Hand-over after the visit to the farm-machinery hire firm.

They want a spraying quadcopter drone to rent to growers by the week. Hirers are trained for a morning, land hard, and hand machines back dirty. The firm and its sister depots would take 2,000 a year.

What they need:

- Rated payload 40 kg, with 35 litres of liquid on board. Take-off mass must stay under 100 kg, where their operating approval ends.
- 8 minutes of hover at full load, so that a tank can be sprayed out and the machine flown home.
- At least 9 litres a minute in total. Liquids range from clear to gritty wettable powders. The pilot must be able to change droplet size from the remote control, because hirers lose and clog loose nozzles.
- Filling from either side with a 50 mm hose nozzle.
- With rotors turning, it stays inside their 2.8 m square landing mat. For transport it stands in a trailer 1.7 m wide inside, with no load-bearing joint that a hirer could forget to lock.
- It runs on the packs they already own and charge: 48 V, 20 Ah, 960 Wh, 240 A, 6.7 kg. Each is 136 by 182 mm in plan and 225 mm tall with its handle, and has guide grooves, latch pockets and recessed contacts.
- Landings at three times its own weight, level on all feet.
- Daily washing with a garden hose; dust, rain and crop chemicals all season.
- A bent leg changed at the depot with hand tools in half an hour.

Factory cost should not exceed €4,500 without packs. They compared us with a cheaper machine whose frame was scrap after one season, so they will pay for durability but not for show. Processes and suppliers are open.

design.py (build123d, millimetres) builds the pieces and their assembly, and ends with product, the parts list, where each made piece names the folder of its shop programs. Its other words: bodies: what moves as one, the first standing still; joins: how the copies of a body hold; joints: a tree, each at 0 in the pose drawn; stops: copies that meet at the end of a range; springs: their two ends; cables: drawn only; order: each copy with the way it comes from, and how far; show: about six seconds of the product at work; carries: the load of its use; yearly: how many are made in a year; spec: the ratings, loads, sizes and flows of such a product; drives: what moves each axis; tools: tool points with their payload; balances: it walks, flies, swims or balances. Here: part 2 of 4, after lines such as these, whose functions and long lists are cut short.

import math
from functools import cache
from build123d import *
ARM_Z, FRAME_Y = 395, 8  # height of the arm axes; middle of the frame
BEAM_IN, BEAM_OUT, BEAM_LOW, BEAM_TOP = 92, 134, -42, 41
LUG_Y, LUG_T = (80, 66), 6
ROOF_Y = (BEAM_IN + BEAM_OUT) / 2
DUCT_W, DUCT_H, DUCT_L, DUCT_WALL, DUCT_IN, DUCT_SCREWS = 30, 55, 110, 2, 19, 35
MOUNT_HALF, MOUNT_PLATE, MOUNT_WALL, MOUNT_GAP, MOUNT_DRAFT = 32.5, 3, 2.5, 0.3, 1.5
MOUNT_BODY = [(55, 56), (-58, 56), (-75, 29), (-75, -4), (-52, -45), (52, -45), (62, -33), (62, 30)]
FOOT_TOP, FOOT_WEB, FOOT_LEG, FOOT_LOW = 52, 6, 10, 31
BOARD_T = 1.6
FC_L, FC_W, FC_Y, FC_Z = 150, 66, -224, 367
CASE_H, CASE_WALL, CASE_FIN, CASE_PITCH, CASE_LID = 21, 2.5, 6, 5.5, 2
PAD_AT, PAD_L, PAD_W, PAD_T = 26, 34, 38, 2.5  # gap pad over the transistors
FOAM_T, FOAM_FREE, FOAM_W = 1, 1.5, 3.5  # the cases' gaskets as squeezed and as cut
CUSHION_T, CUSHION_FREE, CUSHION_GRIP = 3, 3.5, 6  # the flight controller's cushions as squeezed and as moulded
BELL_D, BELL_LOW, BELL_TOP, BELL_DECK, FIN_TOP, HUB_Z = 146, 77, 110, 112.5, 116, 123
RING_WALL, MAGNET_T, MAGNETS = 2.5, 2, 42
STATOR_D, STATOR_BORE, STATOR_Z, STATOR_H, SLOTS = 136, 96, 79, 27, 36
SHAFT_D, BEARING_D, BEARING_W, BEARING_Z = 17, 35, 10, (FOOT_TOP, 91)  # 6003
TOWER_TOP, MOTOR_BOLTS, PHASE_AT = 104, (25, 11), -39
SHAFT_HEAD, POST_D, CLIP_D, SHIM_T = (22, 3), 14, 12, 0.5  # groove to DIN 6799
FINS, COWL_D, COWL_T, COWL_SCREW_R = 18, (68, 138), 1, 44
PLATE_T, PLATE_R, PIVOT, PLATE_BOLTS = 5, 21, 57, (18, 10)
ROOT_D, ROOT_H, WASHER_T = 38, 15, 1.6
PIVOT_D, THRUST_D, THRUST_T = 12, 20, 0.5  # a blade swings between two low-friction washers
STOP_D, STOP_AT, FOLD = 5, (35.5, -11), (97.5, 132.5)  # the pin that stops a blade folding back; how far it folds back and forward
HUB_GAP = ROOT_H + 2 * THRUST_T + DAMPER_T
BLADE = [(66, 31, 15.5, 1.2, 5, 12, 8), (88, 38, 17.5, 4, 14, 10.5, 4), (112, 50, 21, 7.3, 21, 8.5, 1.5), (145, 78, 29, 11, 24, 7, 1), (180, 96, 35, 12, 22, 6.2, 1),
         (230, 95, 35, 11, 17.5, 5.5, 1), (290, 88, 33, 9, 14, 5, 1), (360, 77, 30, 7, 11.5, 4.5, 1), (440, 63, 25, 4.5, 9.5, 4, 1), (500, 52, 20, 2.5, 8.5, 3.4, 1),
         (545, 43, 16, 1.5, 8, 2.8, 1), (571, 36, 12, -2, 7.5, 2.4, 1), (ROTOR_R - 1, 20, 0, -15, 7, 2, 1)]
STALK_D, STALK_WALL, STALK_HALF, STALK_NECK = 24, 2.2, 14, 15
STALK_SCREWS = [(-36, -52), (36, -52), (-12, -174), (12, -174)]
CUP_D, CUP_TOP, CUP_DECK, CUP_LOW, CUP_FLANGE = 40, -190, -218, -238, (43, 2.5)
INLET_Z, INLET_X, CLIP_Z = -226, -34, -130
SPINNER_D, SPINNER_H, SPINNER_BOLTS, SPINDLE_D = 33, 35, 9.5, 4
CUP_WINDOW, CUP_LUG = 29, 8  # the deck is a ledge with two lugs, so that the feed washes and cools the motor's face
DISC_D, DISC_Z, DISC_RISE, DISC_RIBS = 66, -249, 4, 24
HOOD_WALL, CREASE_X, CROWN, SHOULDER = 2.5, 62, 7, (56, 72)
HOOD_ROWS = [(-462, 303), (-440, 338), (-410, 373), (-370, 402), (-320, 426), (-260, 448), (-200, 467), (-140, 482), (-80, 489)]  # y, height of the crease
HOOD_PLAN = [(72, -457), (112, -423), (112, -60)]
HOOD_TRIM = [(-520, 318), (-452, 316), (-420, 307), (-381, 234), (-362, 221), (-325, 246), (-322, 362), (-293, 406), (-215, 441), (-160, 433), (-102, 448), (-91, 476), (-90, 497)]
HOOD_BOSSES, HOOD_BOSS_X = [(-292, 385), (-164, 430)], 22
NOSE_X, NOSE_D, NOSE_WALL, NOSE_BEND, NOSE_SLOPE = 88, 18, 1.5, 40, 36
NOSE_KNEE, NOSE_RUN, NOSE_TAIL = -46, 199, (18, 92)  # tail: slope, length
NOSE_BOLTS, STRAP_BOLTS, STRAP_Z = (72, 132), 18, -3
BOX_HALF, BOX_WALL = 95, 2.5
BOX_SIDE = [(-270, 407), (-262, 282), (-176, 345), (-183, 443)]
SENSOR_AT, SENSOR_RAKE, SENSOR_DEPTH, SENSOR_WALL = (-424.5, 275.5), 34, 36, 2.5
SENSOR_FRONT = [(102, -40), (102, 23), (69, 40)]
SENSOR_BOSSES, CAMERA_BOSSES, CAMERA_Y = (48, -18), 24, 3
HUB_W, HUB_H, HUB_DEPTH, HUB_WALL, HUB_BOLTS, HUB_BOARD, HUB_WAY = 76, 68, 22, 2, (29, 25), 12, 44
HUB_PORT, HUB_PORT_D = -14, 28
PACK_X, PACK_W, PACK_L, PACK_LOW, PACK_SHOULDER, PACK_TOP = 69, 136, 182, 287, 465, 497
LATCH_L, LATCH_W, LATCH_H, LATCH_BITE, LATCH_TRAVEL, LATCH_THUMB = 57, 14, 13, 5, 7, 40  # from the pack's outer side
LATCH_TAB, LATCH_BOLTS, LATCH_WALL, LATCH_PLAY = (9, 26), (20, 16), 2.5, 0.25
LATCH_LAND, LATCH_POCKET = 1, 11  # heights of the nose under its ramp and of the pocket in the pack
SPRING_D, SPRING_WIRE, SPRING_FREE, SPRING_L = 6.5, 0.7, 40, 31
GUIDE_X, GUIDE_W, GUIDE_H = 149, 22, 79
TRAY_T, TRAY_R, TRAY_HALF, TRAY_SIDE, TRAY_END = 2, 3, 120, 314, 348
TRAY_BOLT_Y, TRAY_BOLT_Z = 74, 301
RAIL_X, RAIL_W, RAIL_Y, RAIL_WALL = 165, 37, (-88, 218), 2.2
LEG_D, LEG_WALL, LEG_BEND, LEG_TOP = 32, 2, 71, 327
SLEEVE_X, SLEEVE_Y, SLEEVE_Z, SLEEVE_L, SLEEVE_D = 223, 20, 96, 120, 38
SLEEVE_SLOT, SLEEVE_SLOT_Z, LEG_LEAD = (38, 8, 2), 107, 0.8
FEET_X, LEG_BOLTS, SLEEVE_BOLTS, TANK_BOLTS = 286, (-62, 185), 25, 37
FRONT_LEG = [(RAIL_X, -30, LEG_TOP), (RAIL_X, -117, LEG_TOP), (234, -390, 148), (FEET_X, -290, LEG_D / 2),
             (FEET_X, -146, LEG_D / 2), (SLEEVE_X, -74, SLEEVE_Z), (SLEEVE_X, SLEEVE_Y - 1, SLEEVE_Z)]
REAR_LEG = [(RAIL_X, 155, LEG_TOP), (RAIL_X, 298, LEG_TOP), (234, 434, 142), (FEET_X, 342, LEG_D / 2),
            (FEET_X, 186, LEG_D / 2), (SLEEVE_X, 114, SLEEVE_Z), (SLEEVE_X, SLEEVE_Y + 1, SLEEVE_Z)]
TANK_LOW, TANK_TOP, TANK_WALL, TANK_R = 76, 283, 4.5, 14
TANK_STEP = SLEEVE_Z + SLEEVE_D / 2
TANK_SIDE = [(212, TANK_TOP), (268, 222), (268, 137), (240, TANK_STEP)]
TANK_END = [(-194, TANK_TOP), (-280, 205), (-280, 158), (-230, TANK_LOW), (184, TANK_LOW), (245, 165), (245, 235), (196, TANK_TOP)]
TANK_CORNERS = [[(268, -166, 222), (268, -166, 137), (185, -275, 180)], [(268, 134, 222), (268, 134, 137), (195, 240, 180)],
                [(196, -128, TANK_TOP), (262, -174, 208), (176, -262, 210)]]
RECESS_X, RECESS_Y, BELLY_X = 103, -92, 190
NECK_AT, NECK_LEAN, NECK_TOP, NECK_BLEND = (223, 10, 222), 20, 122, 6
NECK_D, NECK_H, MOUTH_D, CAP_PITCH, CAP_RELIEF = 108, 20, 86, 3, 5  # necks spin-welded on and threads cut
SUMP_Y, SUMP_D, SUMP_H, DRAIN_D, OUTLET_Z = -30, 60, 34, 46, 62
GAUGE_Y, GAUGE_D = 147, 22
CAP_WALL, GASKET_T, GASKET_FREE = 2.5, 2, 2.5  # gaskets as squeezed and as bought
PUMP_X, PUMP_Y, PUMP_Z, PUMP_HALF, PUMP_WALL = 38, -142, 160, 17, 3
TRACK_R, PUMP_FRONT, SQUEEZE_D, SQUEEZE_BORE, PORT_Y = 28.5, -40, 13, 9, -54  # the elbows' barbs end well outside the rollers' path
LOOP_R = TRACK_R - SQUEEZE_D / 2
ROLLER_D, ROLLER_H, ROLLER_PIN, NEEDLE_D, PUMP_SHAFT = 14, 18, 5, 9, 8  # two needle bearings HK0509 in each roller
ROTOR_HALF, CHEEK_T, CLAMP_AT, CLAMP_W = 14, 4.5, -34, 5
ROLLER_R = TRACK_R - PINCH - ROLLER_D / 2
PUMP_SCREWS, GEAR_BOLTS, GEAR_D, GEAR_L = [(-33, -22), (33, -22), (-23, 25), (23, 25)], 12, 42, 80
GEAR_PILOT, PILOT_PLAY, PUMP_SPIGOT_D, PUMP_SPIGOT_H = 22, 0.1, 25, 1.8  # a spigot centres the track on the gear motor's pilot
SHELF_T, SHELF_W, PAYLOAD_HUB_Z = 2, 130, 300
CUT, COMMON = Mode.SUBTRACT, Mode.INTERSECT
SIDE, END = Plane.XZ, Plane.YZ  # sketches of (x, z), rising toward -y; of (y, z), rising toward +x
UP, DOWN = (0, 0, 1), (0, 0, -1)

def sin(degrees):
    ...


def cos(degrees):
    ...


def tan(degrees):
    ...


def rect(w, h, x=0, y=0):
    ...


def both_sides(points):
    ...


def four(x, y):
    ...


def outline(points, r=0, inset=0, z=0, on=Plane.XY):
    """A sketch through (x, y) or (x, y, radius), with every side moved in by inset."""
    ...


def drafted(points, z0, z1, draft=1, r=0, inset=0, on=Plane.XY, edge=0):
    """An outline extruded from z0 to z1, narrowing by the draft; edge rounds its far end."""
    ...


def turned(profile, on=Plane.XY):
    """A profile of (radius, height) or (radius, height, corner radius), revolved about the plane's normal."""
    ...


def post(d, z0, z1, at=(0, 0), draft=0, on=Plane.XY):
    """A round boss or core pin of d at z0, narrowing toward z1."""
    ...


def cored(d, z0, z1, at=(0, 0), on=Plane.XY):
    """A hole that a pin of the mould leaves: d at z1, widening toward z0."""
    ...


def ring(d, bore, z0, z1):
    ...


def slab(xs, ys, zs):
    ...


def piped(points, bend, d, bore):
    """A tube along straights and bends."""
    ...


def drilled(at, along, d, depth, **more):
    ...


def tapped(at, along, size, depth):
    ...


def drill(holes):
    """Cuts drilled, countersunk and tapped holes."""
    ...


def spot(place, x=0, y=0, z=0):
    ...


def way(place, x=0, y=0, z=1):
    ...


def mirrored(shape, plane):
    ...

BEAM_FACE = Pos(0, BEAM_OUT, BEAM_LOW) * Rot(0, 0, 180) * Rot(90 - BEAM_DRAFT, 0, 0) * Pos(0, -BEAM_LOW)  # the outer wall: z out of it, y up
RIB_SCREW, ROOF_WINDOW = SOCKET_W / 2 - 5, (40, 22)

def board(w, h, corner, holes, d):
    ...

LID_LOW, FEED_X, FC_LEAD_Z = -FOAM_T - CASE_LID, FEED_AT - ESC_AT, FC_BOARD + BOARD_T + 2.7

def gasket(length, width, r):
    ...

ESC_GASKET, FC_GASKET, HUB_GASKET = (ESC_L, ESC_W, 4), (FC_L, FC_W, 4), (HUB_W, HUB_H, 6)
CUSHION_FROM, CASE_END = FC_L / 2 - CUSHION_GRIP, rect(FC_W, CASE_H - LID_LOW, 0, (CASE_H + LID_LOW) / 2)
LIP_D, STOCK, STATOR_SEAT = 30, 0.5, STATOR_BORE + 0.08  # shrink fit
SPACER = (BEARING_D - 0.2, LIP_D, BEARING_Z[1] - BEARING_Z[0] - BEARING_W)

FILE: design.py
def make_bearing_spacer():
    with BuildPart() as p:
        add(ring(*SPACER[:2], 0, SPACER[2]))
        chamfer(p.edges().filter_by(GeomType.CIRCLE).group_by(SortBy.RADIUS)[-1], 0.3)
    return p.part


INNER_SPACER = (SHAFT_D + 4, SHAFT_D + 0.2, SPACER[2])


def make_inner_spacer():
    """Backs the upper bearing's inner ring while the shaft is pressed in."""
    with BuildPart() as p:
        add(ring(*INNER_SPACER[:2], 0, INNER_SPACER[2]))
        chamfer(p.edges().filter_by(GeomType.CIRCLE).group_by(SortBy.RADIUS)[-1], 0.3)
    return p.part


RING_BORE = BELL_D - 2 * RING_WALL


def make_rotor_ring():
    with BuildPart() as p:
        add(ring(BELL_D, RING_BORE, BELL_LOW, BELL_TOP))
    return p.part


BELL_SPIGOT, BELL_NOSE = 3.5, BEARING_Z[1] + BEARING_W
COWL_SCREWS = [(COWL_SCREW_R * cos(a), COWL_SCREW_R * sin(a)) for a in (90, 210, 330)]


@cache
def bell_casting():
    r, spigot, hub = BELL_D / 2, RING_BORE / 2, 30
    with BuildPart() as p:
        add(turned([(hub - 2, BELL_TOP), (spigot - 3, BELL_TOP), (spigot - 2.8, BELL_TOP - BELL_SPIGOT), (spigot + 0.4, BELL_TOP - BELL_SPIGOT), (spigot + 0.5, BELL_TOP - STOCK),
                    (r, BELL_TOP - STOCK), (r - 0.1, BELL_TOP + 1), (r - 1.6, BELL_DECK), (hub - 2, BELL_DECK)]))
        add(turned([(SHAFT_D / 2 - 0.5, BELL_NOSE - STOCK), (11.2, BELL_NOSE - STOCK), (11.4, TOWER_TOP + 1), (13.5, TOWER_TOP + 1), (14, HUB_Z - 3.5), (hub - 3, HUB_Z - 3.5),
                    (hub - 2.7, BELL_TOP), (hub + 0.3, BELL_TOP), (hub, HUB_Z + STOCK), (SHAFT_D / 2 - 1, HUB_Z + STOCK)]))
        for at in four(*PLATE_BOLTS):
            add(post(10.6, HUB_Z - 1, BELL_TOP - 1, at, 1.5))
            add(post(3.6, BELL_TOP - 1, HUB_Z + 1, at, 0.7), mode=CUT)
        with PolarLocations(0, FINS, 10):  # a radial fan under the cowl
            add(drafted(rect(r - hub - 1.5, 3, (r + hub) / 2 - 1.75), BELL_DECK - 1, FIN_TOP, 3))
        with PolarLocations(0, FINS):
            add(drafted([(50, -5), (63, -7), (63, 7), (50, 5)], BELL_TOP - 1, BELL_DECK + 1, 3, r=2), mode=CUT)
        add([post(7, BELL_DECK - 1, FIN_TOP, at, 3) for at in COWL_SCREWS])
    return p.part


BELL_HOLES = [tapped((x, y, HUB_Z), DOWN, 5, 16) for x, y in four(*PLATE_BOLTS)] + [tapped((x, y, FIN_TOP), DOWN, 3, 7.5) for x, y in COWL_SCREWS]
BELL_SEAT = RING_BORE - 0.08  # leaves a bond line


def make_bell():
    head, low = SHAFT_HEAD[0] / 2 + 0.1, BELL_TOP - BELL_SPIGOT
    with BuildPart() as p:
        add(bell_casting())
        add(turned([(0, HUB_Z + 2), (35, HUB_Z + 2), (35, HUB_Z), (head, HUB_Z), (head, HUB_Z - SHAFT_HEAD[1]), (SHAFT_D / 2 - 0.02, HUB_Z - SHAFT_HEAD[1]),
                    (SHAFT_D / 2 - 0.02, BELL_NOSE), (15, BELL_NOSE), (15, BELL_NOSE - 2), (0, BELL_NOSE - 2)]), mode=CUT)
        add(turned([(BELL_SEAT / 2 - 1.5, low - 1), (80, low - 1), (80, BELL_TOP), (BELL_SEAT / 2, BELL_TOP), (BELL_SEAT / 2, low + 0.5)]), mode=CUT)
        drill(BELL_HOLES)
    return p.part


def make_cowl():
    with BuildPart() as p:
        with BuildSketch():
            Circle(COWL_D[1] / 2)
            Circle(COWL_D[0] / 2, mode=CUT)
            with Locations(*COWL_SCREWS):
                Circle(1.7, mode=CUT)
        extrude(amount=COWL_T)
    return p.part


SHAFT_LOW, POST_TOP, CLIP_T = FOOT_TOP - 5, HUB_Z + 2 * PLATE_T + HUB_GAP, 1.3
CLIP_GROOVE = (FOOT_TOP - SHIM_T - 0.05 - CLIP_T, FOOT_TOP - SHIM_T)


def make_motor_shaft():
    r, head, under = SHAFT_D / 2, SHAFT_HEAD[0] / 2, HUB_Z - SHAFT_HEAD[1]
    with BuildPart() as p:
        with BuildSketch(Plane.XZ):
            Polygon((0, SHAFT_LOW), (r - 0.8, SHAFT_LOW), (r, SHAFT_LOW + 0.8), (r, under), (head, under), (head, HUB_Z - 0.3), (POST_D / 2, HUB_Z - 0.3),
                    (POST_D / 2, POST_TOP - 0.8), (POST_D / 2 - 0.8, POST_TOP), (0, POST_TOP), align=None)
        revolve(axis=Axis.Z)
        add(ring(SHAFT_D + 1, CLIP_D, *CLIP_GROOVE), mode=CUT)
    return p.part


# ---------------------------------------------------------------- Propellers

PLATE_HOLES = [(POST_D + 0.2, 0, 0), *((PIVOT_D + 0.2, x, 0) for x in (PIVOT, -PIVOT)), *((5.5, x, y) for x, y in four(*PLATE_BOLTS)),
               *((STOP_D, side * STOP_AT[0], side * STOP_AT[1]) for side in (1, -1))]


def make_hub_plate():
    """As for an anticlockwise rotor; it is turned over for a clockwise one."""
    with BuildPart() as p:
        with BuildSketch():
            SlotCenterToCenter(2 * PIVOT, 2 * PLATE_R)
            for d, x, y in PLATE_HOLES:
                with Locations((x, y)):
                    Circle(d / 2, mode=CUT)
        extrude(amount=PLATE_T)
    return p.part


def foil_point(row, share, rise):
    """On a blade's section, a share of the chord behind the leading edge: on the top (rise 1), the camber line (0) or the underside (-1)."""
    radius, chord, ahead, height, angle, thick, tail = row
    camber = min(0.045, max(0, (radius - BLADE[0][0]) / 1500)) * chord * 4 * share * (1 - share)
    half = (thick - 0.35 * tail) * 1.3 * math.sqrt(share) * (1 - share) + tail / 2 * share
    back, up = share * chord, camber + rise * half
    return Vector(radius - PIVOT, ahead - back * cos(angle) - up * sin(angle), height - back * sin(angle) + up * cos(angle))


def blade_section(row):
    shares = (1, 0.8, 0.6, 0.4, 0.22, 0.09, 0.02)
    points = [*(foil_point(row, s, 1) for s in shares), foil_point(row, 0, 0), *(foil_point(row, s, -1) for s in shares[::-1])]
    return Wire([Edge.make_spline(points, parameters=list(range(len(points)))), Edge.make_line(points[-1], points[0])])


@cache
def make_ccw_blade():
    """x along the span from the pivot."""
    with BuildPart() as p:
        loft([Face(blade_section(row)) for row in BLADE])
        add(turned([(0, -ROOT_H / 2), (ROOT_D / 2, -ROOT_H / 2, 2), (ROOT_D / 2, ROOT_H / 2, 2), (0, ROOT_H / 2)]))
        add(post(PIVOT_D + 0.2, -ROOT_H, ROOT_H), mode=CUT)
    return p.part


def make_cw_blade():
    return mirrored(make_ccw_blade(), Plane.XZ)


# ---------------------------------------------------------------- Atomizers: z from the arm axis

MOUNT_FLOOR = MOUNT_BODY[4][1]
STALK_HEAD = both_sides([(20, MOUNT_FLOOR + 6), (20, MOUNT_FLOOR + MOUNT_WALL + 0.05), (STALK_NECK, MOUNT_FLOOR + MOUNT_WALL + 0.05),
                         (STALK_NECK, MOUNT_FLOOR - 0.05), (42, MOUNT_FLOOR - 0.05), (42, -58.5, 4), (29, -58.5), (27, -66), (10, -88)])


@cache
def stalk_body():
    """The half on the -y side; its twin is turned half round."""
    r, band = STALK_D / 2, CUP_FLANGE[0] / 2 + 2
    with BuildPart() as p:
        add(turned([(0, -70), (r, -70), (r - 0.5, -169), (band, -186), (band, -195.5), (band - 1.5, -197), (0, -197)]))
        add(slab((-50, 50), (0, 50), (0, -250)), mode=CUT)
        add(drafted(STALK_HEAD, 0, STALK_HALF, MOUNT_DRAFT, on=SIDE))
        add([post(8.4, 0, STALK_HALF, at, 1, SIDE) for at in STALK_SCREWS[2:]])
    return p.part


def make_stalk_half():
    r, flange = STALK_D / 2 - STALK_WALL, CUP_FLANGE[0] / 2
    with BuildPart() as room:
        add(turned([(0, -30), (r, -30), (r - 0.5, -170), (flange - 0.5, -187), (flange + 0.3, CUP_TOP), (flange + 0.3, CUP_TOP - CUP_FLANGE[1]),
                    (CUP_D / 2 + 0.05, CUP_TOP - CUP_FLANGE[1]), (CUP_D / 2 + 0.05, -199), (0, -199)]))
        add(slab((-30, 30), (-CUP_D / 2, -30), (-180, -200)), mode=CUT)  # lies on a flat of the cup
        add(drafted(both_sides([(33, -47.5), (33, -56.3), (27, -56.3), (25, -65), (8, -86)]), 0, STALK_HALF - STALK_WALL, MOUNT_DRAFT, on=SIDE))
        add(drafted(rect(2 * STALK_NECK - 5, 14, 0, -43), 0, STALK_HALF - STALK_WALL, MOUNT_DRAFT, on=SIDE))
        add([post(7.6, STALK_HALF, -1, at, 1, SIDE) for at in STALK_SCREWS], mode=CUT)
    with BuildPart() as p:
        add(stalk_body())
        add(room.part, mode=CUT)
        add([cored(3.3, -1, STALK_HALF + 1, at, SIDE) for at in STALK_SCREWS], mode=CUT)
    return p.part


CUP_FLOOR = 2.5


@cache
def cup_moulding():
    r, flange = CUP_D / 2, CUP_FLANGE[0] / 2
    with BuildPart() as p:
        add(turned([(3.5, CUP_DECK), (r - 2.8, CUP_DECK), (r - 2.3, CUP_TOP), (flange, CUP_TOP), (flange - 0.05, CUP_TOP - CUP_FLANGE[1]),
                    (r, CUP_TOP - CUP_FLANGE[1]), (r - 0.7, CUP_LOW + 6), (r - 2.4, CUP_LOW),
                    (r - 3.8, CUP_LOW), (r - 4, CUP_DECK - CUP_FLOOR), (3.5, CUP_DECK - CUP_FLOOR)]))
        add([drafted(rect(30, 10, 0, y * (r + 4.95)), CUP_TOP + 1, CUP_TOP - 8, 0) for y in (1, -1)], mode=CUT)  # flats against turning
        add([post(3.4, CUP_DECK + 1, CUP_DECK - 4, (0, y)) for y in (SPINNER_BOLTS, -SPINNER_BOLTS)], mode=CUT)
        with BuildSketch(Plane.XY.offset(CUP_DECK)) as window:
            Circle(CUP_WINDOW / 2)
            with Locations((0, CUP_WINDOW / 2), (0, -CUP_WINDOW / 2)):
                SlotCenterToCenter(CUP_WINDOW - 2 * SPINNER_BOLTS, CUP_LUG, rotation=90, mode=CUT)
            fillet(window.vertices().filter_by(lambda v: abs(abs(v.X) - CUP_LUG / 2) < 0.01 and abs(v.Y) > SPINNER_BOLTS + 1), 1)
        extrude(amount=-CUP_FLOOR, taper=-1, mode=CUT)
    return p.part


CUP_HOLES = [drilled((-CUP_D / 2, 0, INLET_Z), (1, 0, 0), 7, 6)]


def make_atomizer_cup():
    with BuildPart() as p:
        add(cup_moulding())
        drill(CUP_HOLES)
    return p.part


def d_shaft(d, z0, z1, draft=0):
    """A shaft with a flat toward +y."""
    return post(d, z0, z1, draft=draft) & drafted(rect(2 * d, 2 * d, 0, -0.625 * d), z0, z1, draft)


DISC_HUB = 11


def make_spray_disc():
    r = DISC_D / 2
    with BuildPart() as p:
        add(turned([(0, DISC_Z), (6, DISC_Z), (r, DISC_Z + DISC_RISE), (r, DISC_Z + DISC_RISE + 1.2), (6, DISC_Z + 2),
                    (4.4, DISC_Z + 2), (4.2, DISC_Z + DISC_HUB), (0, DISC_Z + DISC_HUB)]))
        with PolarLocations(0, DISC_RIBS):  # channels that spread the liquid
            add(drafted([(13, DISC_Z + 2), (r - 0.5, DISC_Z + DISC_RISE + 0.5), (r - 0.5, DISC_Z + DISC_RISE + 2.4), (13, DISC_Z + 4.2)], -0.55, 0.55, 0, on=SIDE))
        add([d_shaft(SPINDLE_D + 0.1, DISC_Z + 2, DISC_Z + DISC_HUB, -0.6), post(3.05, DISC_Z, DISC_Z + 2)], mode=CUT)
    return p.part


# ---------------------------------------------------------------- Nose, in the aircraft's own coordinates

FRAME = Pos(0, FRAME_Y, ARM_Z)
BEAMS = [FRAME * Rot(0, 0, 180), FRAME]  # front, rear
NOSE_FACE = BEAMS[0] * BEAM_FACE


def hood_section(k, wall):
    y, z = HOOD_ROWS[k]
    (y0, z0), (y1, z1) = HOOD_ROWS[max(k - 1, 0)], HOOD_ROWS[min(k + 1, len(HOOD_ROWS) - 1)]
    rise, fall = (z1 - z0) / (y1 - y0), SHOULDER[1] / SHOULDER[0]
    crown_in, side_in = wall * math.hypot(1, rise), wall * math.hypot(1, rise, fall)
    x, bevel = CREASE_X - (side_in - crown_in) / fall, 1.5 + k * 0.8
    z -= crown_in
    half = [(x - bevel, z + 0.15 * bevel), (x + bevel * 0.2, z - bevel * 0.55), (x + SHOULDER[0] / 2 + 1.5, z - SHOULDER[1] / 2 + 1),
            (x + SHOULDER[0], z - SHOULDER[1]), (x + SHOULDER[0], 150)]
    right, left = ([Vector(side * a, y, b) for a, b in half] for side in (1, -1))
    edges = [Edge.make_three_point_arc(left[0], Vector(0, y, z + CROWN), right[0]), Edge.make_line(left[4], right[4])]
    for points in (right, left):
        edges += [Edge.make_line(*points[:2]), Edge.make_three_point_arc(*points[1:4]), Edge.make_line(*points[3:])]
    return Face(Wire(edges))


@cache
def hood_body(wall=0):
    with BuildPart() as p:
        loft([hood_section(k, wall) for k in range(len(HOOD_ROWS))])
        add(drafted(both_sides(HOOD_PLAN), 200 - wall, 520, 2, r=8, inset=wall), mode=COMMON)
    return p.part


def hood_trim():
    return drafted([*HOOD_TRIM, (0, HOOD_TRIM[-1][1]), (0, 100), (HOOD_TRIM[0][0], 100)], -200, 200, 0, on=END)


@cache
def hood_room():
    with BuildPart() as p:
        add(hood_body(HOOD_WALL))
        add(hood_trim())
        for x, y, z in ((side * HOOD_BOSS_X, y, z) for y, z in HOOD_BOSSES for side in (1, -1)):
            add(post(6.6, z, z + 58, (x, y), -0.6) - post(3, z, z + 24, (x, y), 0.6), mode=CUT)
    return p.part


def make_hood():
    with BuildPart() as p:
        add(hood_body())
        add(hood_room(), mode=CUT)
    return p.part


NOSE_TOP = spot(NOSE_FACE, 0, STRAP_Z + 17, NOSE_D / 2)
NOSE_CORNER = spot(NOSE_FACE, 0, NOSE_KNEE, NOSE_D / 2)
SLOPE = Vector(0, -cos(NOSE_SLOPE), -sin(NOSE_SLOPE))
TAIL = Vector(0, -cos(NOSE_TAIL[0]), -sin(NOSE_TAIL[0]))
NOSE_PATH = [NOSE_TOP, NOSE_CORNER, NOSE_CORNER + SLOPE * NOSE_RUN, NOSE_CORNER + SLOPE * NOSE_RUN + TAIL * NOSE_TAIL[1]]
BOX_BOLTS = [NOSE_CORNER + SLOPE * along for along in NOSE_BOLTS]
RADAR_BOLTS = [NOSE_PATH[3] - TAIL * back for back in (14, 44)]
NOSE_HOLES = [drilled(at + Vector(NOSE_D / 2, 0, 0), (-1, 0, 0), d, NOSE_D + 1) for group, d in ((BOX_BOLTS, 5.5), (RADAR_BOLTS, 4.5)) for at in group]
NOSE_HOLES += [drilled(spot(NOSE_FACE, 0, STRAP_Z, NOSE_D), -way(NOSE_FACE), 5.2, 4)]


def make_nose_tube():
    with BuildPart() as p:
        add(piped(NOSE_PATH, NOSE_BEND, NOSE_D, NOSE_D - 2 * NOSE_WALL))
        drill(NOSE_HOLES)
    return p.part


def arch(r, z, low):
    """A half round on straight legs that spread a little."""
    return [(r + 0.4, low), (r, z + r, r - 0.3), (-r, z + r, r - 0.3), (-r - 0.4, low)]


BRACKET_T, BRACKET_GAP = 5, 0.2


def bracket_body():
    """Holds a nose tube on the crossbeam: z out of the beam, y up."""
    with BuildPart() as p:
        add(drafted(rect(2 * STRAP_BOLTS + 14, 22), BRACKET_GAP, BRACKET_GAP + BRACKET_T, 3, r=8))
        add(drafted(arch(NOSE_D / 2 + 3, NOSE_D / 2, BRACKET_GAP), -20, 20, 0, on=SIDE) & drafted(rect(40, 33), BRACKET_GAP, 30, 2))
    return p.part


def make_nose_bracket():
    with BuildPart() as p:
        add(bracket_body())
        add(post(NOSE_D, -20, 20, (0, NOSE_D / 2), on=SIDE), mode=CUT)
        add(drafted(rect(NOSE_D + 0.6, 40), 0, NOSE_D / 2, 2), mode=CUT)
        add(post(5, NOSE_D + 1, NOSE_D - 3, draft=2))  # peg in the tube
        add([cored(5.4, 0, 7, (x, 0)) for x in (STRAP_BOLTS, -STRAP_BOLTS)], mode=CUT)
    return p.part


CLAMP_PITCH = NOSE_BOLTS[1] - NOSE_BOLTS[0]
CLAMP_TOP = NOSE_D / 2 + 3


def clamp_body():
    """Lies over a nose tube: y along it, z outward from its axis."""
    with BuildPart() as p:
        add(drafted(rect(NOSE_D + 6, CLAMP_PITCH + 30), -4, CLAMP_TOP, 1.5, r=5, edge=4.4))
        add(drafted(rect(NOSE_D + 10, 20), CLAMP_TOP + 1, 0, 3), mode=CUT)
    return p.part


def make_nose_clamp():
    with BuildPart() as p:
        add(clamp_body())
        add(post(NOSE_D, -60, 60, on=SIDE), mode=CUT)
        add(drafted(rect(NOSE_D + 0.4, 120), -5, 0, 2), mode=CUT)
        add([post(5.5, 0, 15, (0, y / 2)) for y in (CLAMP_PITCH, -CLAMP_PITCH)], mode=CUT)
    return p.part


BOX_STEP, EAR_T = NOSE_X - NOSE_D / 2, 3.5
BOX_KEEL = [(BOX_SIDE[1][0] + 0.5, BOX_SIDE[1][1] + 20), (BOX_SIDE[1][0] + 2, 243), (BOX_SIDE[2][0] + 1, 304), (BOX_SIDE[2][0] - 1, BOX_SIDE[2][1] + 10)]


@cache
def box_body(wall=0):
    """The half on the +x side."""
    (y0, z0), (y1, z1) = BOX_SIDE[0], BOX_SIDE[3]
    roof = Plane((BOX_HALF - 15 - wall, y0, z0 - wall), z_dir=Vector(1, -(z1 - z0) / (y1 - y0), 1))
    with BuildPart() as p:
        add(drafted(BOX_SIDE, 0, BOX_HALF - wall, 0.7, r=6, inset=wall, on=END))
        split(bisect_by=roof, keep=Keep.BOTTOM)
        add(drafted(BOX_KEEL, 0, BOX_STEP - wall, 0.7, r=6, inset=wall, on=END))
        for y, z in () if wall else HOOD_BOSSES:  # ears for the hood
            add(drafted(rect(38, EAR_T + 0.4, y + math.copysign(10, FC_Y - y), z - EAR_T / 2), 0, HOOD_BOSS_X + 9, 0.5, on=END))
    return p.part


@cache
def box_moulding():
    low, high, rib = FC_Z + LID_LOW - CUSHION_T, FC_Z + CASE_H + CUSHION_T, 2.4
    with BuildPart() as room:
        add(box_body(BOX_WALL))
        for z in (low - rib / 2, high + rib / 2):  # shelves, ribs and stops that squeeze the flight controller's cushions
            add(drafted(rect(100, rib, FC_Y, z), CUSHION_FROM, BOX_HALF, -0.6, on=END), mode=CUT)
        for y in (-1, 1):
            add([drafted(rect(20, rib - 0.6, FC_Y + y * (FC_W / 2 + CUSHION_T + 10), low + (high - low) * k / 3), CUSHION_FROM, BOX_HALF, -0.6, on=END) for k in (1, 2)], mode=CUT)
            add(drafted(rect(rib, high - low + 2, FC_Y + y * 23, (low + high) / 2), BOX_HALF, FC_L / 2 + CUSHION_T, 0.6, on=END), mode=CUT)
        for y, z in ((BOX_SIDE[2][0] - 2, FC_Z + FC_LEAD_Z), (BOX_SIDE[1][0], 310)):  # lead ways
            add(drafted(rect(14, 22, y, z), 0, 12, 2, on=END))
    with BuildPart() as p:
        add(box_body())
        add(room.part, mode=CUT)
        add([post(5.5, BOX_STEP - 4, BOX_STEP + 1, (at.Y, at.Z), on=END) for at in BOX_BOLTS], mode=CUT)
    return p.part


BOX_HOLES = [drilled((HOOD_BOSS_X, y, z), DOWN, 4, EAR_T + 1) for y, z in HOOD_BOSSES]


@cache
def make_left_box():
    with BuildPart() as p:
        add(box_moulding())
        drill(BOX_HOLES)
    return p.part


def make_right_box():
    return mirrored(make_left_box(), Plane.YZ)


SENSOR = Pos(0, *SENSOR_AT) * Rot(90 + SENSOR_RAKE, 0, 0)  # z out of the nose's face, y up along it
CAMERA_SEAT, SENSOR_SEAT = -14, -SENSOR_DEPTH


@cache
def sensor_body(wall=0):
    with BuildPart() as p:
        add(drafted(both_sides(SENSOR_FRONT), -SENSOR_DEPTH, 1, 1, r=3, inset=wall))
        add(drafted(both_sides([(110, -SENSOR_DEPTH - 9), (110, -29), (69, 0, 3)]), -50, 50, 0, inset=wall, on=SIDE), mode=COMMON)
        if not wall:
            add(drafted(both_sides([(20, -42), (66, -42), (66, 17), (20, 17), (20, -3), (12, -17)][1:])[::-1], 1, -0.8, 20, r=2), mode=CUT)
            add(drafted(rect(30, 27, 0, CAMERA_Y + 2), 1, -1, 30, r=9), mode=CUT)
    return p.part

def make_sensor_housing():
    with BuildPart() as p:
        add(sensor_body())
        add(sensor_body(SENSOR_WALL), mode=CUT)
        for side in (1, -1):  # bosses for camera and radar
            for at, low in (((side * CAMERA_BOSSES, CAMERA_Y), CAMERA_SEAT), ((side * SENSOR_BOSSES[0], SENSOR_BOSSES[1]), SENSOR_SEAT)):
                add(post(7.6, -1.5, low, at, 0.6))
                add(post(3, low, -3.5, at, 0.6), mode=CUT)
        add(post(21, 1, -4, (0, CAMERA_Y + 2)), mode=CUT)
        with Locations((0, 33)), GridLocations(13, 0, 9, 1):  # air inlet
            add(drafted(rect(10, 6), -4, 1, 1, r=1.5), mode=CUT)
    return p.part


def hub_body():
    """z out of the wall that it is screwed to."""
    return drafted(rect(HUB_W, HUB_H), FOAM_T, HUB_DEPTH, 1.5, r=6, edge=3)


def make_hub_case():
    with BuildPart() as p:
        add(hub_body())
        add(drafted(rect(HUB_W, HUB_H), FOAM_T, HUB_DEPTH - HUB_WALL, 1.5, r=6, inset=HUB_WALL, edge=1), mode=CUT)
        add(post(HUB_PORT_D, HUB_BOARD, HUB_DEPTH + 1, (0, HUB_PORT)), mode=CUT)
        for at in four(*HUB_BOLTS):
            add(post(9, HUB_DEPTH - 1, HUB_BOARD + BOARD_T, at, 1))
            add(cored(4.4, HUB_BOARD, HUB_DEPTH + 1, at), mode=CUT)
    return p.part


def make_hub_gasket():
    return gasket(*HUB_GASKET)


HUB_BOARD_SIZE = (HUB_W - 6, HUB_H - 6)


def make_hub_board():
    return board(*HUB_BOARD_SIZE, 3, four(*HUB_BOLTS), 4.3)


def make_spray_board():
    return board(*HUB_BOARD_SIZE, 3, four(*HUB_BOLTS), 4.3)


# ---------------------------------------------------------------- Battery bay

GUIDE_HALF, GUIDE_FOOT = ROOF_Y - 2, 4


@cache
def guide_body(wall=0):
    """A bridge from crossbeam to crossbeam beside a battery: z from their tops."""
    side = both_sides([(GUIDE_HALF, -9), (GUIDE_HALF - 2, 50, 12), (GUIDE_HALF - 46, GUIDE_H, 16)])
    with BuildPart() as p:
        add(drafted(rect(GUIDE_W, 2 * GUIDE_HALF + 4), 0, GUIDE_H + 1, 1, inset=wall))
        add(drafted(side, -20, 20, 0, inset=wall, on=END), mode=COMMON)
        if not wall:
            add([drafted(rect(GUIDE_W - 2, 22, 0, y * (GUIDE_HALF + 7)), 0, GUIDE_FOOT, 2, r=5) for y in (1, -1)])
    return p.part


def make_battery_guide():
    with BuildPart() as p:
        add(guide_body())
        add(guide_body(2.5), mode=CUT)
        add(drafted(both_sides([(GUIDE_HALF - 20, -1), (GUIDE_HALF - 23, 40, 8), (GUIDE_HALF - 52, GUIDE_H - 18, 8)]), -20, 20, 0, on=END), mode=CUT)
        add([cored(5.4, -1, GUIDE_FOOT + 1, (0, y * (ROOF_Y + 8))) for y in (1, -1)], mode=CUT)
    return p.part


LATCH_END = LATCH_L - LATCH_BITE + LATCH_TRAVEL + 0.5  # the spring's seat in the housing
SPRING_FROM, SPRING_Z, THUMB = LATCH_END - SPRING_L, SPRING_D / 2 + 0.1, (3, 10)


def latch_body(wall=0):
    """x outward from the pack's side, z from the tie that it slides on."""
    ramp = [(-LATCH_BITE, -9), (2 * LATCH_L, -9), (2 * LATCH_L, LATCH_H), (LATCH_TRAVEL - LATCH_BITE, LATCH_H), (-LATCH_BITE, LATCH_LAND)]
    with BuildPart() as p:
        add(drafted(rect(LATCH_L, LATCH_W, LATCH_L / 2 - LATCH_BITE), 0, LATCH_H + 1, 1, inset=1.3 * wall))
        add(drafted(ramp, -LATCH_W, LATCH_W, 0, inset=wall, on=SIDE), mode=COMMON)
        if not wall:
            add(drafted(rect(*THUMB, LATCH_THUMB), LATCH_H, LATCH_H + 14, 1, r=1))
    return p.part


def make_battery_latch():
    """A pack that is lowered pushes it back by its ramp; it springs into a pocket in the pack's side."""
    seat_x = SPRING_FROM - 0.12
    with BuildPart() as p:
        add(latch_body())
        add(latch_body(LATCH_WALL) & drafted(rect(2 * (seat_x - LATCH_WALL), 20), 0, LATCH_H, 1), mode=CUT)
        add(drafted(rect(SPRING_L, SPRING_D + 0.8, seat_x + SPRING_L / 2), 0, LATCH_H - LATCH_WALL, 1), mode=CUT)
        add(latch_body() & drafted(rect(SPRING_L + 2, 1.5, seat_x + SPRING_L / 2), LATCH_H - LATCH_WALL, SPRING_D + 1, 1))  # a rib keeps the spring down
    return p.part


def latch_housing_body():
    length = LATCH_END + LATCH_WALL - LATCH_TAB[0]
    with BuildPart() as p:
        add(drafted(rect(length, LATCH_W + 2 * (LATCH_PLAY + LATCH_WALL), LATCH_TAB[0] + length / 2), 0, LATCH_H + LATCH_PLAY + LATCH_WALL, 1, r=1.5, edge=1))
        add(drafted(rect(14, 2 * LATCH_BOLTS[1] + 12, LATCH_BOLTS[0]), 0, 3, 2, r=5))
    return p.part


def make_latch_housing():
    with BuildPart() as p:
        add(latch_housing_body())
        add(drafted(rect(LATCH_END + 0.12, LATCH_W + 2 * LATCH_PLAY, LATCH_END / 2 + 0.06), 0, LATCH_H + LATCH_PLAY, 1), mode=CUT)
        add(drafted(rect(THUMB[0] + LATCH_TRAVEL, THUMB[1] + 1, LATCH_THUMB + LATCH_TRAVEL / 2), LATCH_H, LATCH_H + 5, 1), mode=CUT)  # its ends are the stops
        add([cored(5.4, -1, 4, (LATCH_BOLTS[0], side * LATCH_BOLTS[1])) for side in (1, -1)], mode=CUT)
    return p.part


def make_latch_spring():
    return sleeve(SPRING_D, SPRING_D - 2 * SPRING_WIRE, SPRING_L)


def folded(points, t, r, z0, z1, on):
    """A bent sheet: its outer face through points, the material on their left."""
    inner = [Vector(*p) for p in points]
    ways = [(b - a).normalized() for a, b in zip(inner, inner[1:])]
    normals = [Vector(-w.Y, w.X) for w in ways]
    shifts = [normals[0], *(a + b for a, b in zip(normals, normals[1:])), normals[-1]]
    turns = [0, *(a.cross(b).Z for a, b in zip(ways, ways[1:])), 0]
    outer = [(*p, turn and r + t * (turn > 0)) for p, turn in zip(points, turns)]
    back = [(p.X + s.X * t, p.Y + s.Y * t, turn and r + t * (turn < 0)) for p, s, turn in zip(inner, shifts, turns)]
    return drafted(outer + back[::-1], z0, z1, 0, on=on)


TRAY_X, TRAY_LOW = RAIL_X - RAIL_W / 2, PACK_LOW - TRAY_T
TRAY_FLAT = (TRAY_X - TRAY_T - TRAY_R - 2, TRAY_HALF - TRAY_T - TRAY_R - 2)  # half lengths of the end and side walls
TRAY_WINDOWS = [(x, y, 50, 64) for x in (-100, -38, 38, 100) for y in (-44, 44)]
SHELF_BOLTS = [(x, z) for x in (-52, 52) for z in (303, 335)]


def make_battery_tray():
    """y from the middle of the frame."""
    with BuildPart() as p:
        add(folded([(-TRAY_X, TRAY_SIDE), (-TRAY_X, TRAY_LOW), (TRAY_X, TRAY_LOW), (TRAY_X, TRAY_SIDE)], TRAY_T, TRAY_R, -TRAY_FLAT[1], TRAY_FLAT[1], SIDE))
        add(folded([(-TRAY_HALF, TRAY_END), (-TRAY_HALF, TRAY_LOW), (TRAY_HALF, TRAY_LOW), (TRAY_HALF, TRAY_END)], TRAY_T, TRAY_R, -TRAY_FLAT[0], TRAY_FLAT[0], END))
        add([drafted(rect(w, h, x, y), TRAY_LOW - 1, PACK_LOW + 1, 0, r=10) for x, y, w, h in TRAY_WINDOWS], mode=CUT)
        add([post(6.6, -160, 160, (y, TRAY_BOLT_Z), on=END) for y in (TRAY_BOLT_Y, -TRAY_BOLT_Y)], mode=CUT)
        add([post(5.5, 100, 130, at, on=SIDE) for at in SHELF_BOLTS], mode=CUT)
        add([post(4.5, 100, 130, (x, PAYLOAD_HUB_Z + z), on=SIDE) for x, z in four(*HUB_BOLTS) if z > 0], mode=CUT)
    return p.part


# ---------------------------------------------------------------- Landing gear and tank

RAIL_TOP, RAIL_BORE = ARM_Z + BEAM_LOW, LEG_D + 0.4
RAIL = both_sides([(RAIL_W / 2, TANK_TOP, 2), (RAIL_W / 2, LEG_TOP + 14, 4), (10, RAIL_TOP, 2)])
RAIL_VOID = both_sides([(RAIL_W / 2 - RAIL_WALL, TANK_TOP + RAIL_WALL, 1), (RAIL_W / 2 - RAIL_WALL, LEG_TOP - 12, 1), (7, LEG_TOP - RAIL_BORE / 2 - RAIL_WALL, 10)])
RAIL_HOLES = [tapped((0, FRAME_Y + side * y, RAIL_TOP), DOWN, 6, 12) for side in (1, -1) for y in LUG_Y]
RAIL_HOLES += [tapped((0, FRAME_Y + y, RAIL_TOP), DOWN, 4, 11.5) for y in (DUCT_SCREWS, -DUCT_SCREWS)]
RAIL_HOLES += [drilled((RAIL_W / 2, y, LEG_TOP), (-1, 0, 0), 5.5, RAIL_W + 1) for y in LEG_BOLTS]


def rail_holes(side):
    """The tray bolts' heads pass the outer wall."""
    return RAIL_HOLES + [drilled((side * RAIL_W / 2, FRAME_Y + y, TRAY_BOLT_Z), (-side, 0, 0), *size) for y in (TRAY_BOLT_Y, -TRAY_BOLT_Y) for size in ((6.6, RAIL_W + 1), (12, 5))]


def rail_section():
    return outline(RAIL, on=SIDE) - outline(RAIL_VOID, on=SIDE) - SIDE * Pos(0, LEG_TOP) * Face(Wire.make_circle(RAIL_BORE / 2))


def rail(side):
    with BuildPart() as p:
        extrude(Pos(0, RAIL_Y[0]) * rail_section(), RAIL_Y[1] - RAIL_Y[0], dir=(0, 1, 0))
        drill(rail_holes(side))
    return p.part


def make_left_rail():
    return rail(1)


def make_right_rail():
    return rail(-1)


def leg_points(points, side):
    return [(side * x, y, z) for x, y, z in points]


def leg_holes(points, side):
    rear = points is REAR_LEG
    spots = [(RAIL_X, LEG_BOLTS[rear], LEG_TOP), (SLEEVE_X, SLEEVE_Y + (SLEEVE_BOLTS if rear else -SLEEVE_BOLTS), SLEEVE_Z)]
    return [drilled((side * (x + LEG_D / 2), y, z), (-side, 0, 0), 5.5, LEG_D + 1) for x, y, z in spots]


def leg(points, side):
    with BuildPart() as p:
        add(piped(leg_points(points, side), LEG_BEND, LEG_D, LEG_D - 2 * LEG_WALL))
        chamfer([edge for edge in p.faces().filter_by(GeomType.PLANE).edges() if edge.radius > LEG_D / 2 - 1], LEG_LEAD)
        drill(leg_holes(points, side))
    return p.part


def make_front_left_leg():
    return leg(FRONT_LEG, 1)


def make_front_right_leg():
    return leg(FRONT_LEG, -1)


def make_rear_left_leg():
    return leg(REAR_LEG, 1)


def make_rear_right_leg():
    return leg(REAR_LEG, -1)


CHINE = [Vector(x, 0, z) for x, z in TANK_SIDE[2:]]  # the tank's slanted face that lies on the sleeve
CHINE_UP = (CHINE[0] - CHINE[1]).normalized()
CHINE_OUT, CHINE_MID, SLEEVE_T = Vector(CHINE_UP.Z, 0, -CHINE_UP.X), (CHINE[0] + CHINE[1]) / 2, 3.5
SLEEVE_HOLES = [drilled(CHINE_MID + CHINE_OUT * SLEEVE_T + Vector(0, y, 0), -CHINE_OUT, 5.5, SLEEVE_T + 1) for y in (TANK_BOLTS, -TANK_BOLTS)]
SLEEVE_HOLES += [drilled((SLEEVE_X + SLEEVE_D / 2, y, SLEEVE_Z), (-1, 0, 0), 5.5, SLEEVE_D + 1) for y in (SLEEVE_BOLTS, -SLEEVE_BOLTS)]


def sleeve_section():
    r, tip = SLEEVE_D / 2, CHINE_MID + CHINE_UP * 9
    under = tip + CHINE_OUT * SLEEVE_T
    root = under.Z - (under.X - SLEEVE_X - r) * CHINE_UP.Z / CHINE_UP.X
    corners = [(SLEEVE_X - r, TANK_STEP, 11), (SLEEVE_X - r, SLEEVE_Z - r, 14), (SLEEVE_X + r, SLEEVE_Z - r, 14),
               (SLEEVE_X + r, root, 2), (under.X, under.Z, 1), (tip.X, tip.Z, 1), (*TANK_SIDE[3], TANK_R)]
    return outline(corners, on=SIDE) - SIDE * Pos(SLEEVE_X, SLEEVE_Z) * Face(Wire.make_circle(RAIL_BORE / 2))


def make_leg_sleeve():
    with BuildPart() as p:
        extrude(sleeve_section(), SLEEVE_L / 2, both=True)
        with BuildSketch(END.offset(SLEEVE_X + SLEEVE_D / 2 - SLEEVE_SLOT[2])):
            with Locations((0, SLEEVE_SLOT_Z)):
                SlotOverall(*SLEEVE_SLOT[:2])
        extrude(amount=SLEEVE_SLOT[2] + 1, mode=CUT)
        drill(SLEEVE_HOLES)
    return p.part


NECKS = [Pos(side * NECK_AT[0], *NECK_AT[1:]) * Rot(0, side * NECK_LEAN, 0) for side in (1, -1)]
SUMP = Pos(0, SUMP_Y, TANK_LOW) * Rot(180, 0, 0)
TANK_FACETS = [[(0, *a), (0, *b), (9, *b)] for a, b in zip(TANK_END, [*TANK_END[1:], TANK_END[0]])]  # three corners of each
TANK_FACETS += [[(side * x, y, z) for x, y, z in facet] for side in (1, -1)
                for facet in [*TANK_CORNERS, *([(x0, 0, z0), (x1, 0, z1), (x1, 9, z1)] for (x0, z0), (x1, z1) in zip(TANK_SIDE, TANK_SIDE[1:]))]]


@cache
def tank_core():
    """What lies one corner radius inside the tank's faces."""
    with BuildPart() as p:
        Box(700, 700, 700)
        for facet in TANK_FACETS:
            a, b, c = map(Vector, facet)
            out = (b - a).cross(c - a).normalized()
            out *= math.copysign(1, out.dot(a - Vector(0, 0, 180)))
            split(bisect_by=Plane(a - out * TANK_R, z_dir=out), keep=Keep.BOTTOM)
        add(drafted(both_sides([(RECESS_X + 7, -330), (RECESS_X - 12, RECESS_Y, 22)]), 0, 300, 0, inset=-TANK_R), mode=CUT)
        for side in (1, -1):
            step = [(side * (BELLY_X + 4), TANK_STEP, 10), (side * 320, TANK_STEP), (side * 320, 40), (side * (BELLY_X - 28), 40)]
            add(drafted(step, -330, 330, 0, inset=-TANK_R, on=SIDE), mode=CUT)
    return p.part


@cache
def tank_body(wall=0):
    r, top = NECK_D / 2, NECK_TOP - NECK_H
    with BuildPart() as p:
        add(tank_core())
        offset(amount=TANK_R - wall)
        for neck in NECKS:
            spout = turned([(0, -18), (38 - wall, -18), (r - wall, top - 11), (r - wall, top - wall, 7 - wall), (0, top - wall)], Plane(neck))
            before = p.part
            add(spout)
            fillet(new_edges(before, spout, combined=p.part), NECK_BLEND + wall)
    return p.part


INSERT_D = 12
TANK_HOLES = [drilled(Vector(side * CHINE_MID.X, SLEEVE_Y + y, CHINE_MID.Z), (-side * CHINE_OUT.X, 0, -CHINE_OUT.Z), INSERT_D, 7)
              for side in (1, -1) for y in (TANK_BOLTS, -TANK_BOLTS)]
TANK_HOLES += [drilled((0, GAUGE_Y, TANK_TOP), DOWN, GAUGE_D, 7),
               drilled(spot(SUMP), UP, DRAIN_D, 7)] + [drilled(spot(neck, z=NECK_TOP - NECK_H), -way(neck), MOUTH_D, 7) for neck in NECKS]


def make_tank():
    with BuildPart() as p:
        add(tank_body())
        add(tank_body(TANK_WALL), mode=CUT)
        drill(TANK_HOLES)
    return p.part


# thread, height, the tank's hole, spigot, turned length; the outlet's spigot ends level with the tank's floor
FILLER_NECK, OUTLET_NECK = (NECK_D, NECK_H, MOUTH_D, 8, NECK_H), (SUMP_D, SUMP_H, DRAIN_D, TANK_WALL, 15)
NECK_FLOOR = 3.5


def neck_moulding(d, high, hole, spigot, hollow=True):
    """z = 0 is its mouth; the spigot lies in the tank's wall."""
    r, m, low, lean = d / 2, hole / 2, -high - spigot, high * tan(0.6)
    inside = [(m - 3.4, low), (m - 3.25, NECK_FLOOR - high), (m + 2, NECK_FLOOR - high), (r - 4 - lean, 7 - high), (r - 4, 0)] if hollow else [(0, low), (0, 0)]
    return turned([(r + 0.5, 0), (r + 0.5 - lean, 5 - high), (m + 4, -high), (m, -high), (m - 0.1, low), *inside])


def neck(d, high, hole, spigot, cut, holes=()):
    with BuildPart() as p:
        add(neck_moulding(d, high, hole, spigot))
        add(turned([(d / 2 - 1, 0), (d / 2, -1), (d / 2, -cut), (d, -cut), (d, 0)]), mode=CUT)
        if holes:
            drill(holes)
    return p.part


def make_filler_neck():
    return neck(*FILLER_NECK)


BARB_ANGLE = 34
OUTLET_HOLES = [drilled(Vector(side * sin(BARB_ANGLE), cos(BARB_ANGLE)) * (SUMP_D / 2 - 0.2) + Vector(0, 0, TANK_LOW - SUMP_H - OUTLET_Z),
                        (-side * sin(BARB_ANGLE), -cos(BARB_ANGLE), 0), 9, 7) for side in (1, -1)]


def make_outlet_neck():
    """It carries both hoses, so that its cap turns freely."""
    return neck(*OUTLET_NECK, OUTLET_HOLES)


CAP_TOP = GASKET_T + CAP_WALL
FILLER, OUTLET = (NECK_D, NECK_H - 6, 8), (SUMP_D, 11, 0)  # thread, skirt, seat of the vent


def cap_body(d, skirt):
    """z = 0 is the mouth that it closes."""
    r = d / 2 + CAP_WALL + 0.2
    with BuildPart() as p:
        add(turned([(0, -skirt), (r, -skirt), (r - 0.35, CAP_TOP, 2.5), (0, CAP_TOP)]))
        with PolarLocations(0, 16):  # grip
            add(drafted(rect(4.4, 3, r), -skirt, CAP_TOP - 3, 1.5, r=1))
    return p.part


def cap_moulding(d, skirt, vent):
    with BuildPart() as p:
        add(cap_body(d, skirt))
        add(post(d - CAP_PITCH, -skirt, GASKET_T, draft=0.55), mode=CUT)
        if vent:
            add(post(vent, 0, CAP_TOP + 1), mode=CUT)
    return p.part


def make_filler_cap():
    with BuildPart() as p:
        add(cap_moulding(*FILLER))
        add(post(NECK_D, -NECK_H, GASKET_T / 2), mode=CUT)
    return p.part


def make_outlet_cap():
    with BuildPart() as p:
        add(cap_moulding(*OUTLET))
        add(post(SUMP_D, -SUMP_H, GASKET_T / 2), mode=CUT)
    return p.part


# ---------------------------------------------------------------- Pumps: z from the middle of the squeezed tube

SHELF_Z, SHELF_Y = PUMP_Z + PUMP_HALF + PUMP_WALL, FRAME_Y - TRAY_HALF
SHELF_FRONT, SHELF_TOP, SHELF_R = PUMP_Y - 28, 350, 3
SHELF_FLAT_HOLES = [(d, side * PUMP_X + x, PUMP_Y + y) for side in (1, -1) for d, x, y in [(PUMP_SPIGOT_D + 0.4, 0, 0), *((4.5, x, y) for x, y in four(GEAR_BOLTS, GEAR_BOLTS))]]
SHELF_WALL_HOLES = [(5.5, x, z) for x, z in SHELF_BOLTS] + [(4.5, x, PAYLOAD_HUB_Z + z) for x, z in four(*HUB_BOLTS)] + [(64, 0, 232)]


def make_pump_bracket():
    with BuildPart() as p:
        add(folded([(SHELF_FRONT, SHELF_Z), (SHELF_Y, SHELF_Z), (SHELF_Y, SHELF_TOP)], SHELF_T, SHELF_R, -SHELF_W / 2, SHELF_W / 2, END))
        add([post(d, SHELF_Z - 1, SHELF_Z + 3, (x, y)) for d, x, y in SHELF_FLAT_HOLES], mode=CUT)
        add([post(d, -SHELF_Y - 1, -SHELF_Y + 3, (x, z), on=SIDE) for d, x, z in SHELF_WALL_HOLES], mode=CUT)
    return p.part


def pump_plan(r):
    front = (PUMP_FRONT - (r - TRACK_R), 0.8 + r - TRACK_R)
    return both_sides([(r, *front), (r, r, r - 0.01)])


@cache
def pump_body(z0, z1):
    with BuildPart() as p:
        add(drafted(pump_plan(TRACK_R + PUMP_WALL + 0.2), z0, z1, 0.7))
        add([post(8.4, z0, z1, at, 0.7) for at in PUMP_SCREWS])
    return p.part


PORT_D = 11


def pump_housing_body():
    top = PUMP_HALF + PUMP_WALL
    with BuildPart() as p:
        add(pump_body(-PUMP_HALF, top))
        add(post(PUMP_SPIGOT_D, top, top + PUMP_SPIGOT_H, draft=1))
        add(cored(GEAR_PILOT + PILOT_PLAY, top + PUMP_SPIGOT_H, top), mode=CUT)
    return p.part


def make_pump_housing():
    top = PUMP_HALF + PUMP_WALL
    with BuildPart() as p:
        add(pump_housing_body())
        add(drafted(pump_plan(TRACK_R + 0.1), -PUMP_HALF, PUMP_HALF, 0.6), mode=CUT)
        add(drafted(rect(2 * TRACK_R + 1.6, CLAMP_W + 3, 0, CLAMP_AT), -PUMP_HALF, SQUEEZE_D / 2 + 1, 0.6, r=1), mode=CUT)  # room for the tube's clamps
        for x in (LOOP_R, -LOOP_R):
            add(drafted([(x + a, b, *c) for a, b, *c in arch(PORT_D / 2, 0, -PUMP_HALF - 1)], -PUMP_FRONT - 2, -PUMP_FRONT + 6, 0, on=SIDE), mode=CUT)
        add([post(3, -PUMP_HALF, top - 6, at, 0.6) for at in PUMP_SCREWS], mode=CUT)
        add([post(d, PUMP_HALF - 1, top + 1, at) for d, at in [(PUMP_SHAFT + 2, (0, 0)), *((4.5, at) for at in four(GEAR_BOLTS, GEAR_BOLTS))]], mode=CUT)
    return p.part


def make_pump_cover():
    low = -PUMP_HALF - PUMP_WALL
    with BuildPart() as p:
        add(pump_body(-PUMP_HALF, low))
        add(post(14, -PUMP_HALF - 1, -ROTOR_HALF - 0.3, draft=2))  # bearing for the shaft's end
        for x in (LOOP_R, -LOOP_R):  # tongues that keep the elbows in their slots
            add(drafted(rect(PORT_D - 0.2, 2.8, x, PUMP_FRONT - 1.7), -PUMP_HALF - 1, -PORT_D / 2 - 0.1, 1))
        add([cored(d, -10, low - 1, at) for d, at in [(PUMP_SHAFT + 0.2, (0, 0)), *((3.8, at) for at in PUMP_SCREWS)]], mode=CUT)
    return p.part


ROLLERS = [(ROLLER_R * cos(a), ROLLER_R * sin(a)) for a in (90, 210, 330)]


def rotor_moulding():
    with BuildPart() as p:
        add(post(2 * TRACK_R - 6, ROTOR_HALF, ROTOR_HALF - CHEEK_T, draft=2))
        add(post(14.4, ROTOR_HALF - 2, 0, draft=1))
        add(d_shaft(PUMP_SHAFT - 0.4, 0, ROTOR_HALF, 0.6), mode=CUT)
        add([post(ROLLER_PIN - 0.06, 0, ROTOR_HALF + 1, at) for at in ROLLERS], mode=CUT)
    return p.part


def rotor_seat():
    return d_shaft(PUMP_SHAFT + 0.06, 0, 1).faces().sort_by(Axis.Z)[0]


def make_pump_rotor():
    """One of two cheeks; they carry the rollers' pins and guide the tube. With the cover off, rotor, tube and elbows slide out together."""
    with BuildPart() as p:
        add(rotor_moulding())
        extrude(rotor_seat(), ROTOR_HALF, dir=UP, mode=CUT)
    return p.part


def make_pump_roller():
    with BuildPart() as p:
        Cylinder(ROLLER_D / 2, ROLLER_H)
        chamfer(p.edges().filter_by(GeomType.CIRCLE), 0.5)
        Hole(NEEDLE_D / 2)
    return p.part


# ---------------------------------------------------------------- Standard parts and bought units

HEADS = {"ISO4762": {3: (5.5, 3), 4: (7, 4), 5: (8.5, 5), 6: (10, 6)}, "ISO7380": {3: (5.7, 1.65), 4: (7.6, 2.2), 5: (9.5, 2.75), 6: (10.5, 3.3), 8: (14, 4.4)},
         "TAPPING": {2.2: (4.2, 1.8), 3.5: (6.6, 2.9)}, "ISO10642": {5: (11.2, 3.1)}}
NUTS = {"ISO10511": {3: (5.5, 4), 4: (7, 5), 5: (8, 6.2)}, "ISO4032": {6: (10, 5.2)}}


@cache
def screw(name):
    kind, size = name.split()
    d, length = map(float, size.lstrip("M").split("x"))
    (head, high), r = HEADS[kind][d], d / 2
    tip = [(0, -length), (0.1 * d, -length), (r, 0.8 * d - length)] if kind == "TAPPING" else [(0, -length), (r - 0.12 * d, -length), (r, 0.12 * d - length)]
    dome = [(r, 0), (head / 2, 0), (head / 2, 0.15 * high), (0.45 * head, 0.42 * high), (0.21 * head, high), (0, high)]
    top = {"ISO4762": [(r, 0), (head / 2, 0), (head / 2, 0.9 * high), (0.45 * head, high), (0, high)], "ISO10642": [(r, -high), (head / 2, 0), (0, 0)]}.get(kind, dome)
    with BuildPart() as p:
        add(turned(tip + top))
        with BuildSketch(Plane.XY.offset(top[-1][1])):
            RegularPolygon(0.4 * d if kind == "ISO4762" else 0.3 * d, 6, major_radius=False)
        extrude(amount=-0.55 * high, mode=CUT)
    return p.part


@cache
def nut(name):
    kind, size = name.split()
    flats, high = NUTS[kind][d := int(size[1:])]
    with BuildPart() as p:
        with BuildSketch():
            RegularPolygon(flats / 2, 6, major_radius=False)
        extrude(amount=high * (0.72 if kind == "ISO10511" else 1))
        add(post(flats * 0.9, 0, high))
        add(post(d, 0, high), mode=CUT)
    return p.part


def sleeve(d, bore, length):
    with BuildPart() as p:
        add(ring(d, bore, 0, length))
    return p.part


def standoff(d, thread, length, depth):
    with BuildPart() as p:
        add(post(d, 0, length))
        add([post(thread, 0, depth), post(thread, length - depth, length)], mode=CUT)
    return p.part


def make_roller_pin():
    with BuildPart() as p:
        add(post(ROLLER_PIN, -ROTOR_HALF, ROTOR_HALF))
        chamfer(p.edges().filter_by(GeomType.CIRCLE), 0.5)
    return p.part


def make_stop_pin():
    with BuildPart() as p:
        add(ring(STOP_D + 0.06, STOP_D - 2, 0, 2 * PLATE_T + HUB_GAP))
        chamfer(p.edges().filter_by(GeomType.CIRCLE).group_by(SortBy.RADIUS)[-1], 0.5)
    return p.part


def grommet(hole, length, *leads, squeeze=0.2):
    """With holes for leads of (diameter, x, y); without, a blanking plug."""
    with BuildPart() as p:
        rim = hole / 2 + squeeze + 1.3
        add([post(hole + 2 * squeeze, -length, 0), turned([(0, 0), (rim, 0), (rim, 1.5, 0.5), (0, 1.5)])])
        for d, *at in leads:
            add(post(d, -length, 2, at), mode=CUT)
    return p.part


def hub_seal(*leads):
    return grommet(HUB_PORT_D, 4, *leads, squeeze=0.8)


def make_breather():
    with BuildPart() as p:
        add(post(10, 0, 0.4))
    return p.part


def make_window_plug():
    with BuildPart() as p:
        add([drafted(rect(*ROOF_WINDOW), -4, 0, 0, r=4, inset=-0.1), drafted(rect(*ROOF_WINDOW), 0, 1.5, 0, r=4, inset=-2)])
    return p.part


def make_tube_plug():
    with BuildPart() as p:
        add([post(NOSE_D - 2 * NOSE_WALL + 0.4, -7, 0), turned([(0, 0), (NOSE_D / 2 - 0.2, 0), (NOSE_D / 2 - 0.2, 2, 1), (0, 2)])])
    return p.part


def make_gap_pad():
    with BuildPart() as p:
        Box(PAD_L, PAD_W, PAD_T, align=(Align.CENTER, Align.CENTER, Align.MIN))
    return p.part


def make_shaft_clip():
    with BuildPart() as p:
        add(ring(23, CLIP_D, 0, CLIP_T))
        add(drafted([(0, -5.2), (4, -5.2), (13, -8), (13, 8), (4, 5.2), (0, 5.2)], 0, CLIP_T, 0), mode=CUT)
    return p.part


def make_stator():
    r, top = STATOR_D / 2, STATOR_Z + STATOR_H
    with BuildPart() as p:
        add(ring(STATOR_D, STATOR_BORE, STATOR_Z, top))
        with PolarLocations(0, SLOTS):
            add(slab((r - 15, r + 1), (-1, 1), (STATOR_Z, top)), mode=CUT)
        with PolarLocations(0, SLOTS, 180 / SLOTS):  # coils
            add(slab((r - 15, r - 3), (-3.6, 3.6), (STATOR_Z - 3, top + 3)))
        add(slab((-STATOR_BORE / 2 - 1, PHASE_AT + 4), (-11, 11), (STATOR_Z, STATOR_Z + 4)))  # terminals
    return p.part
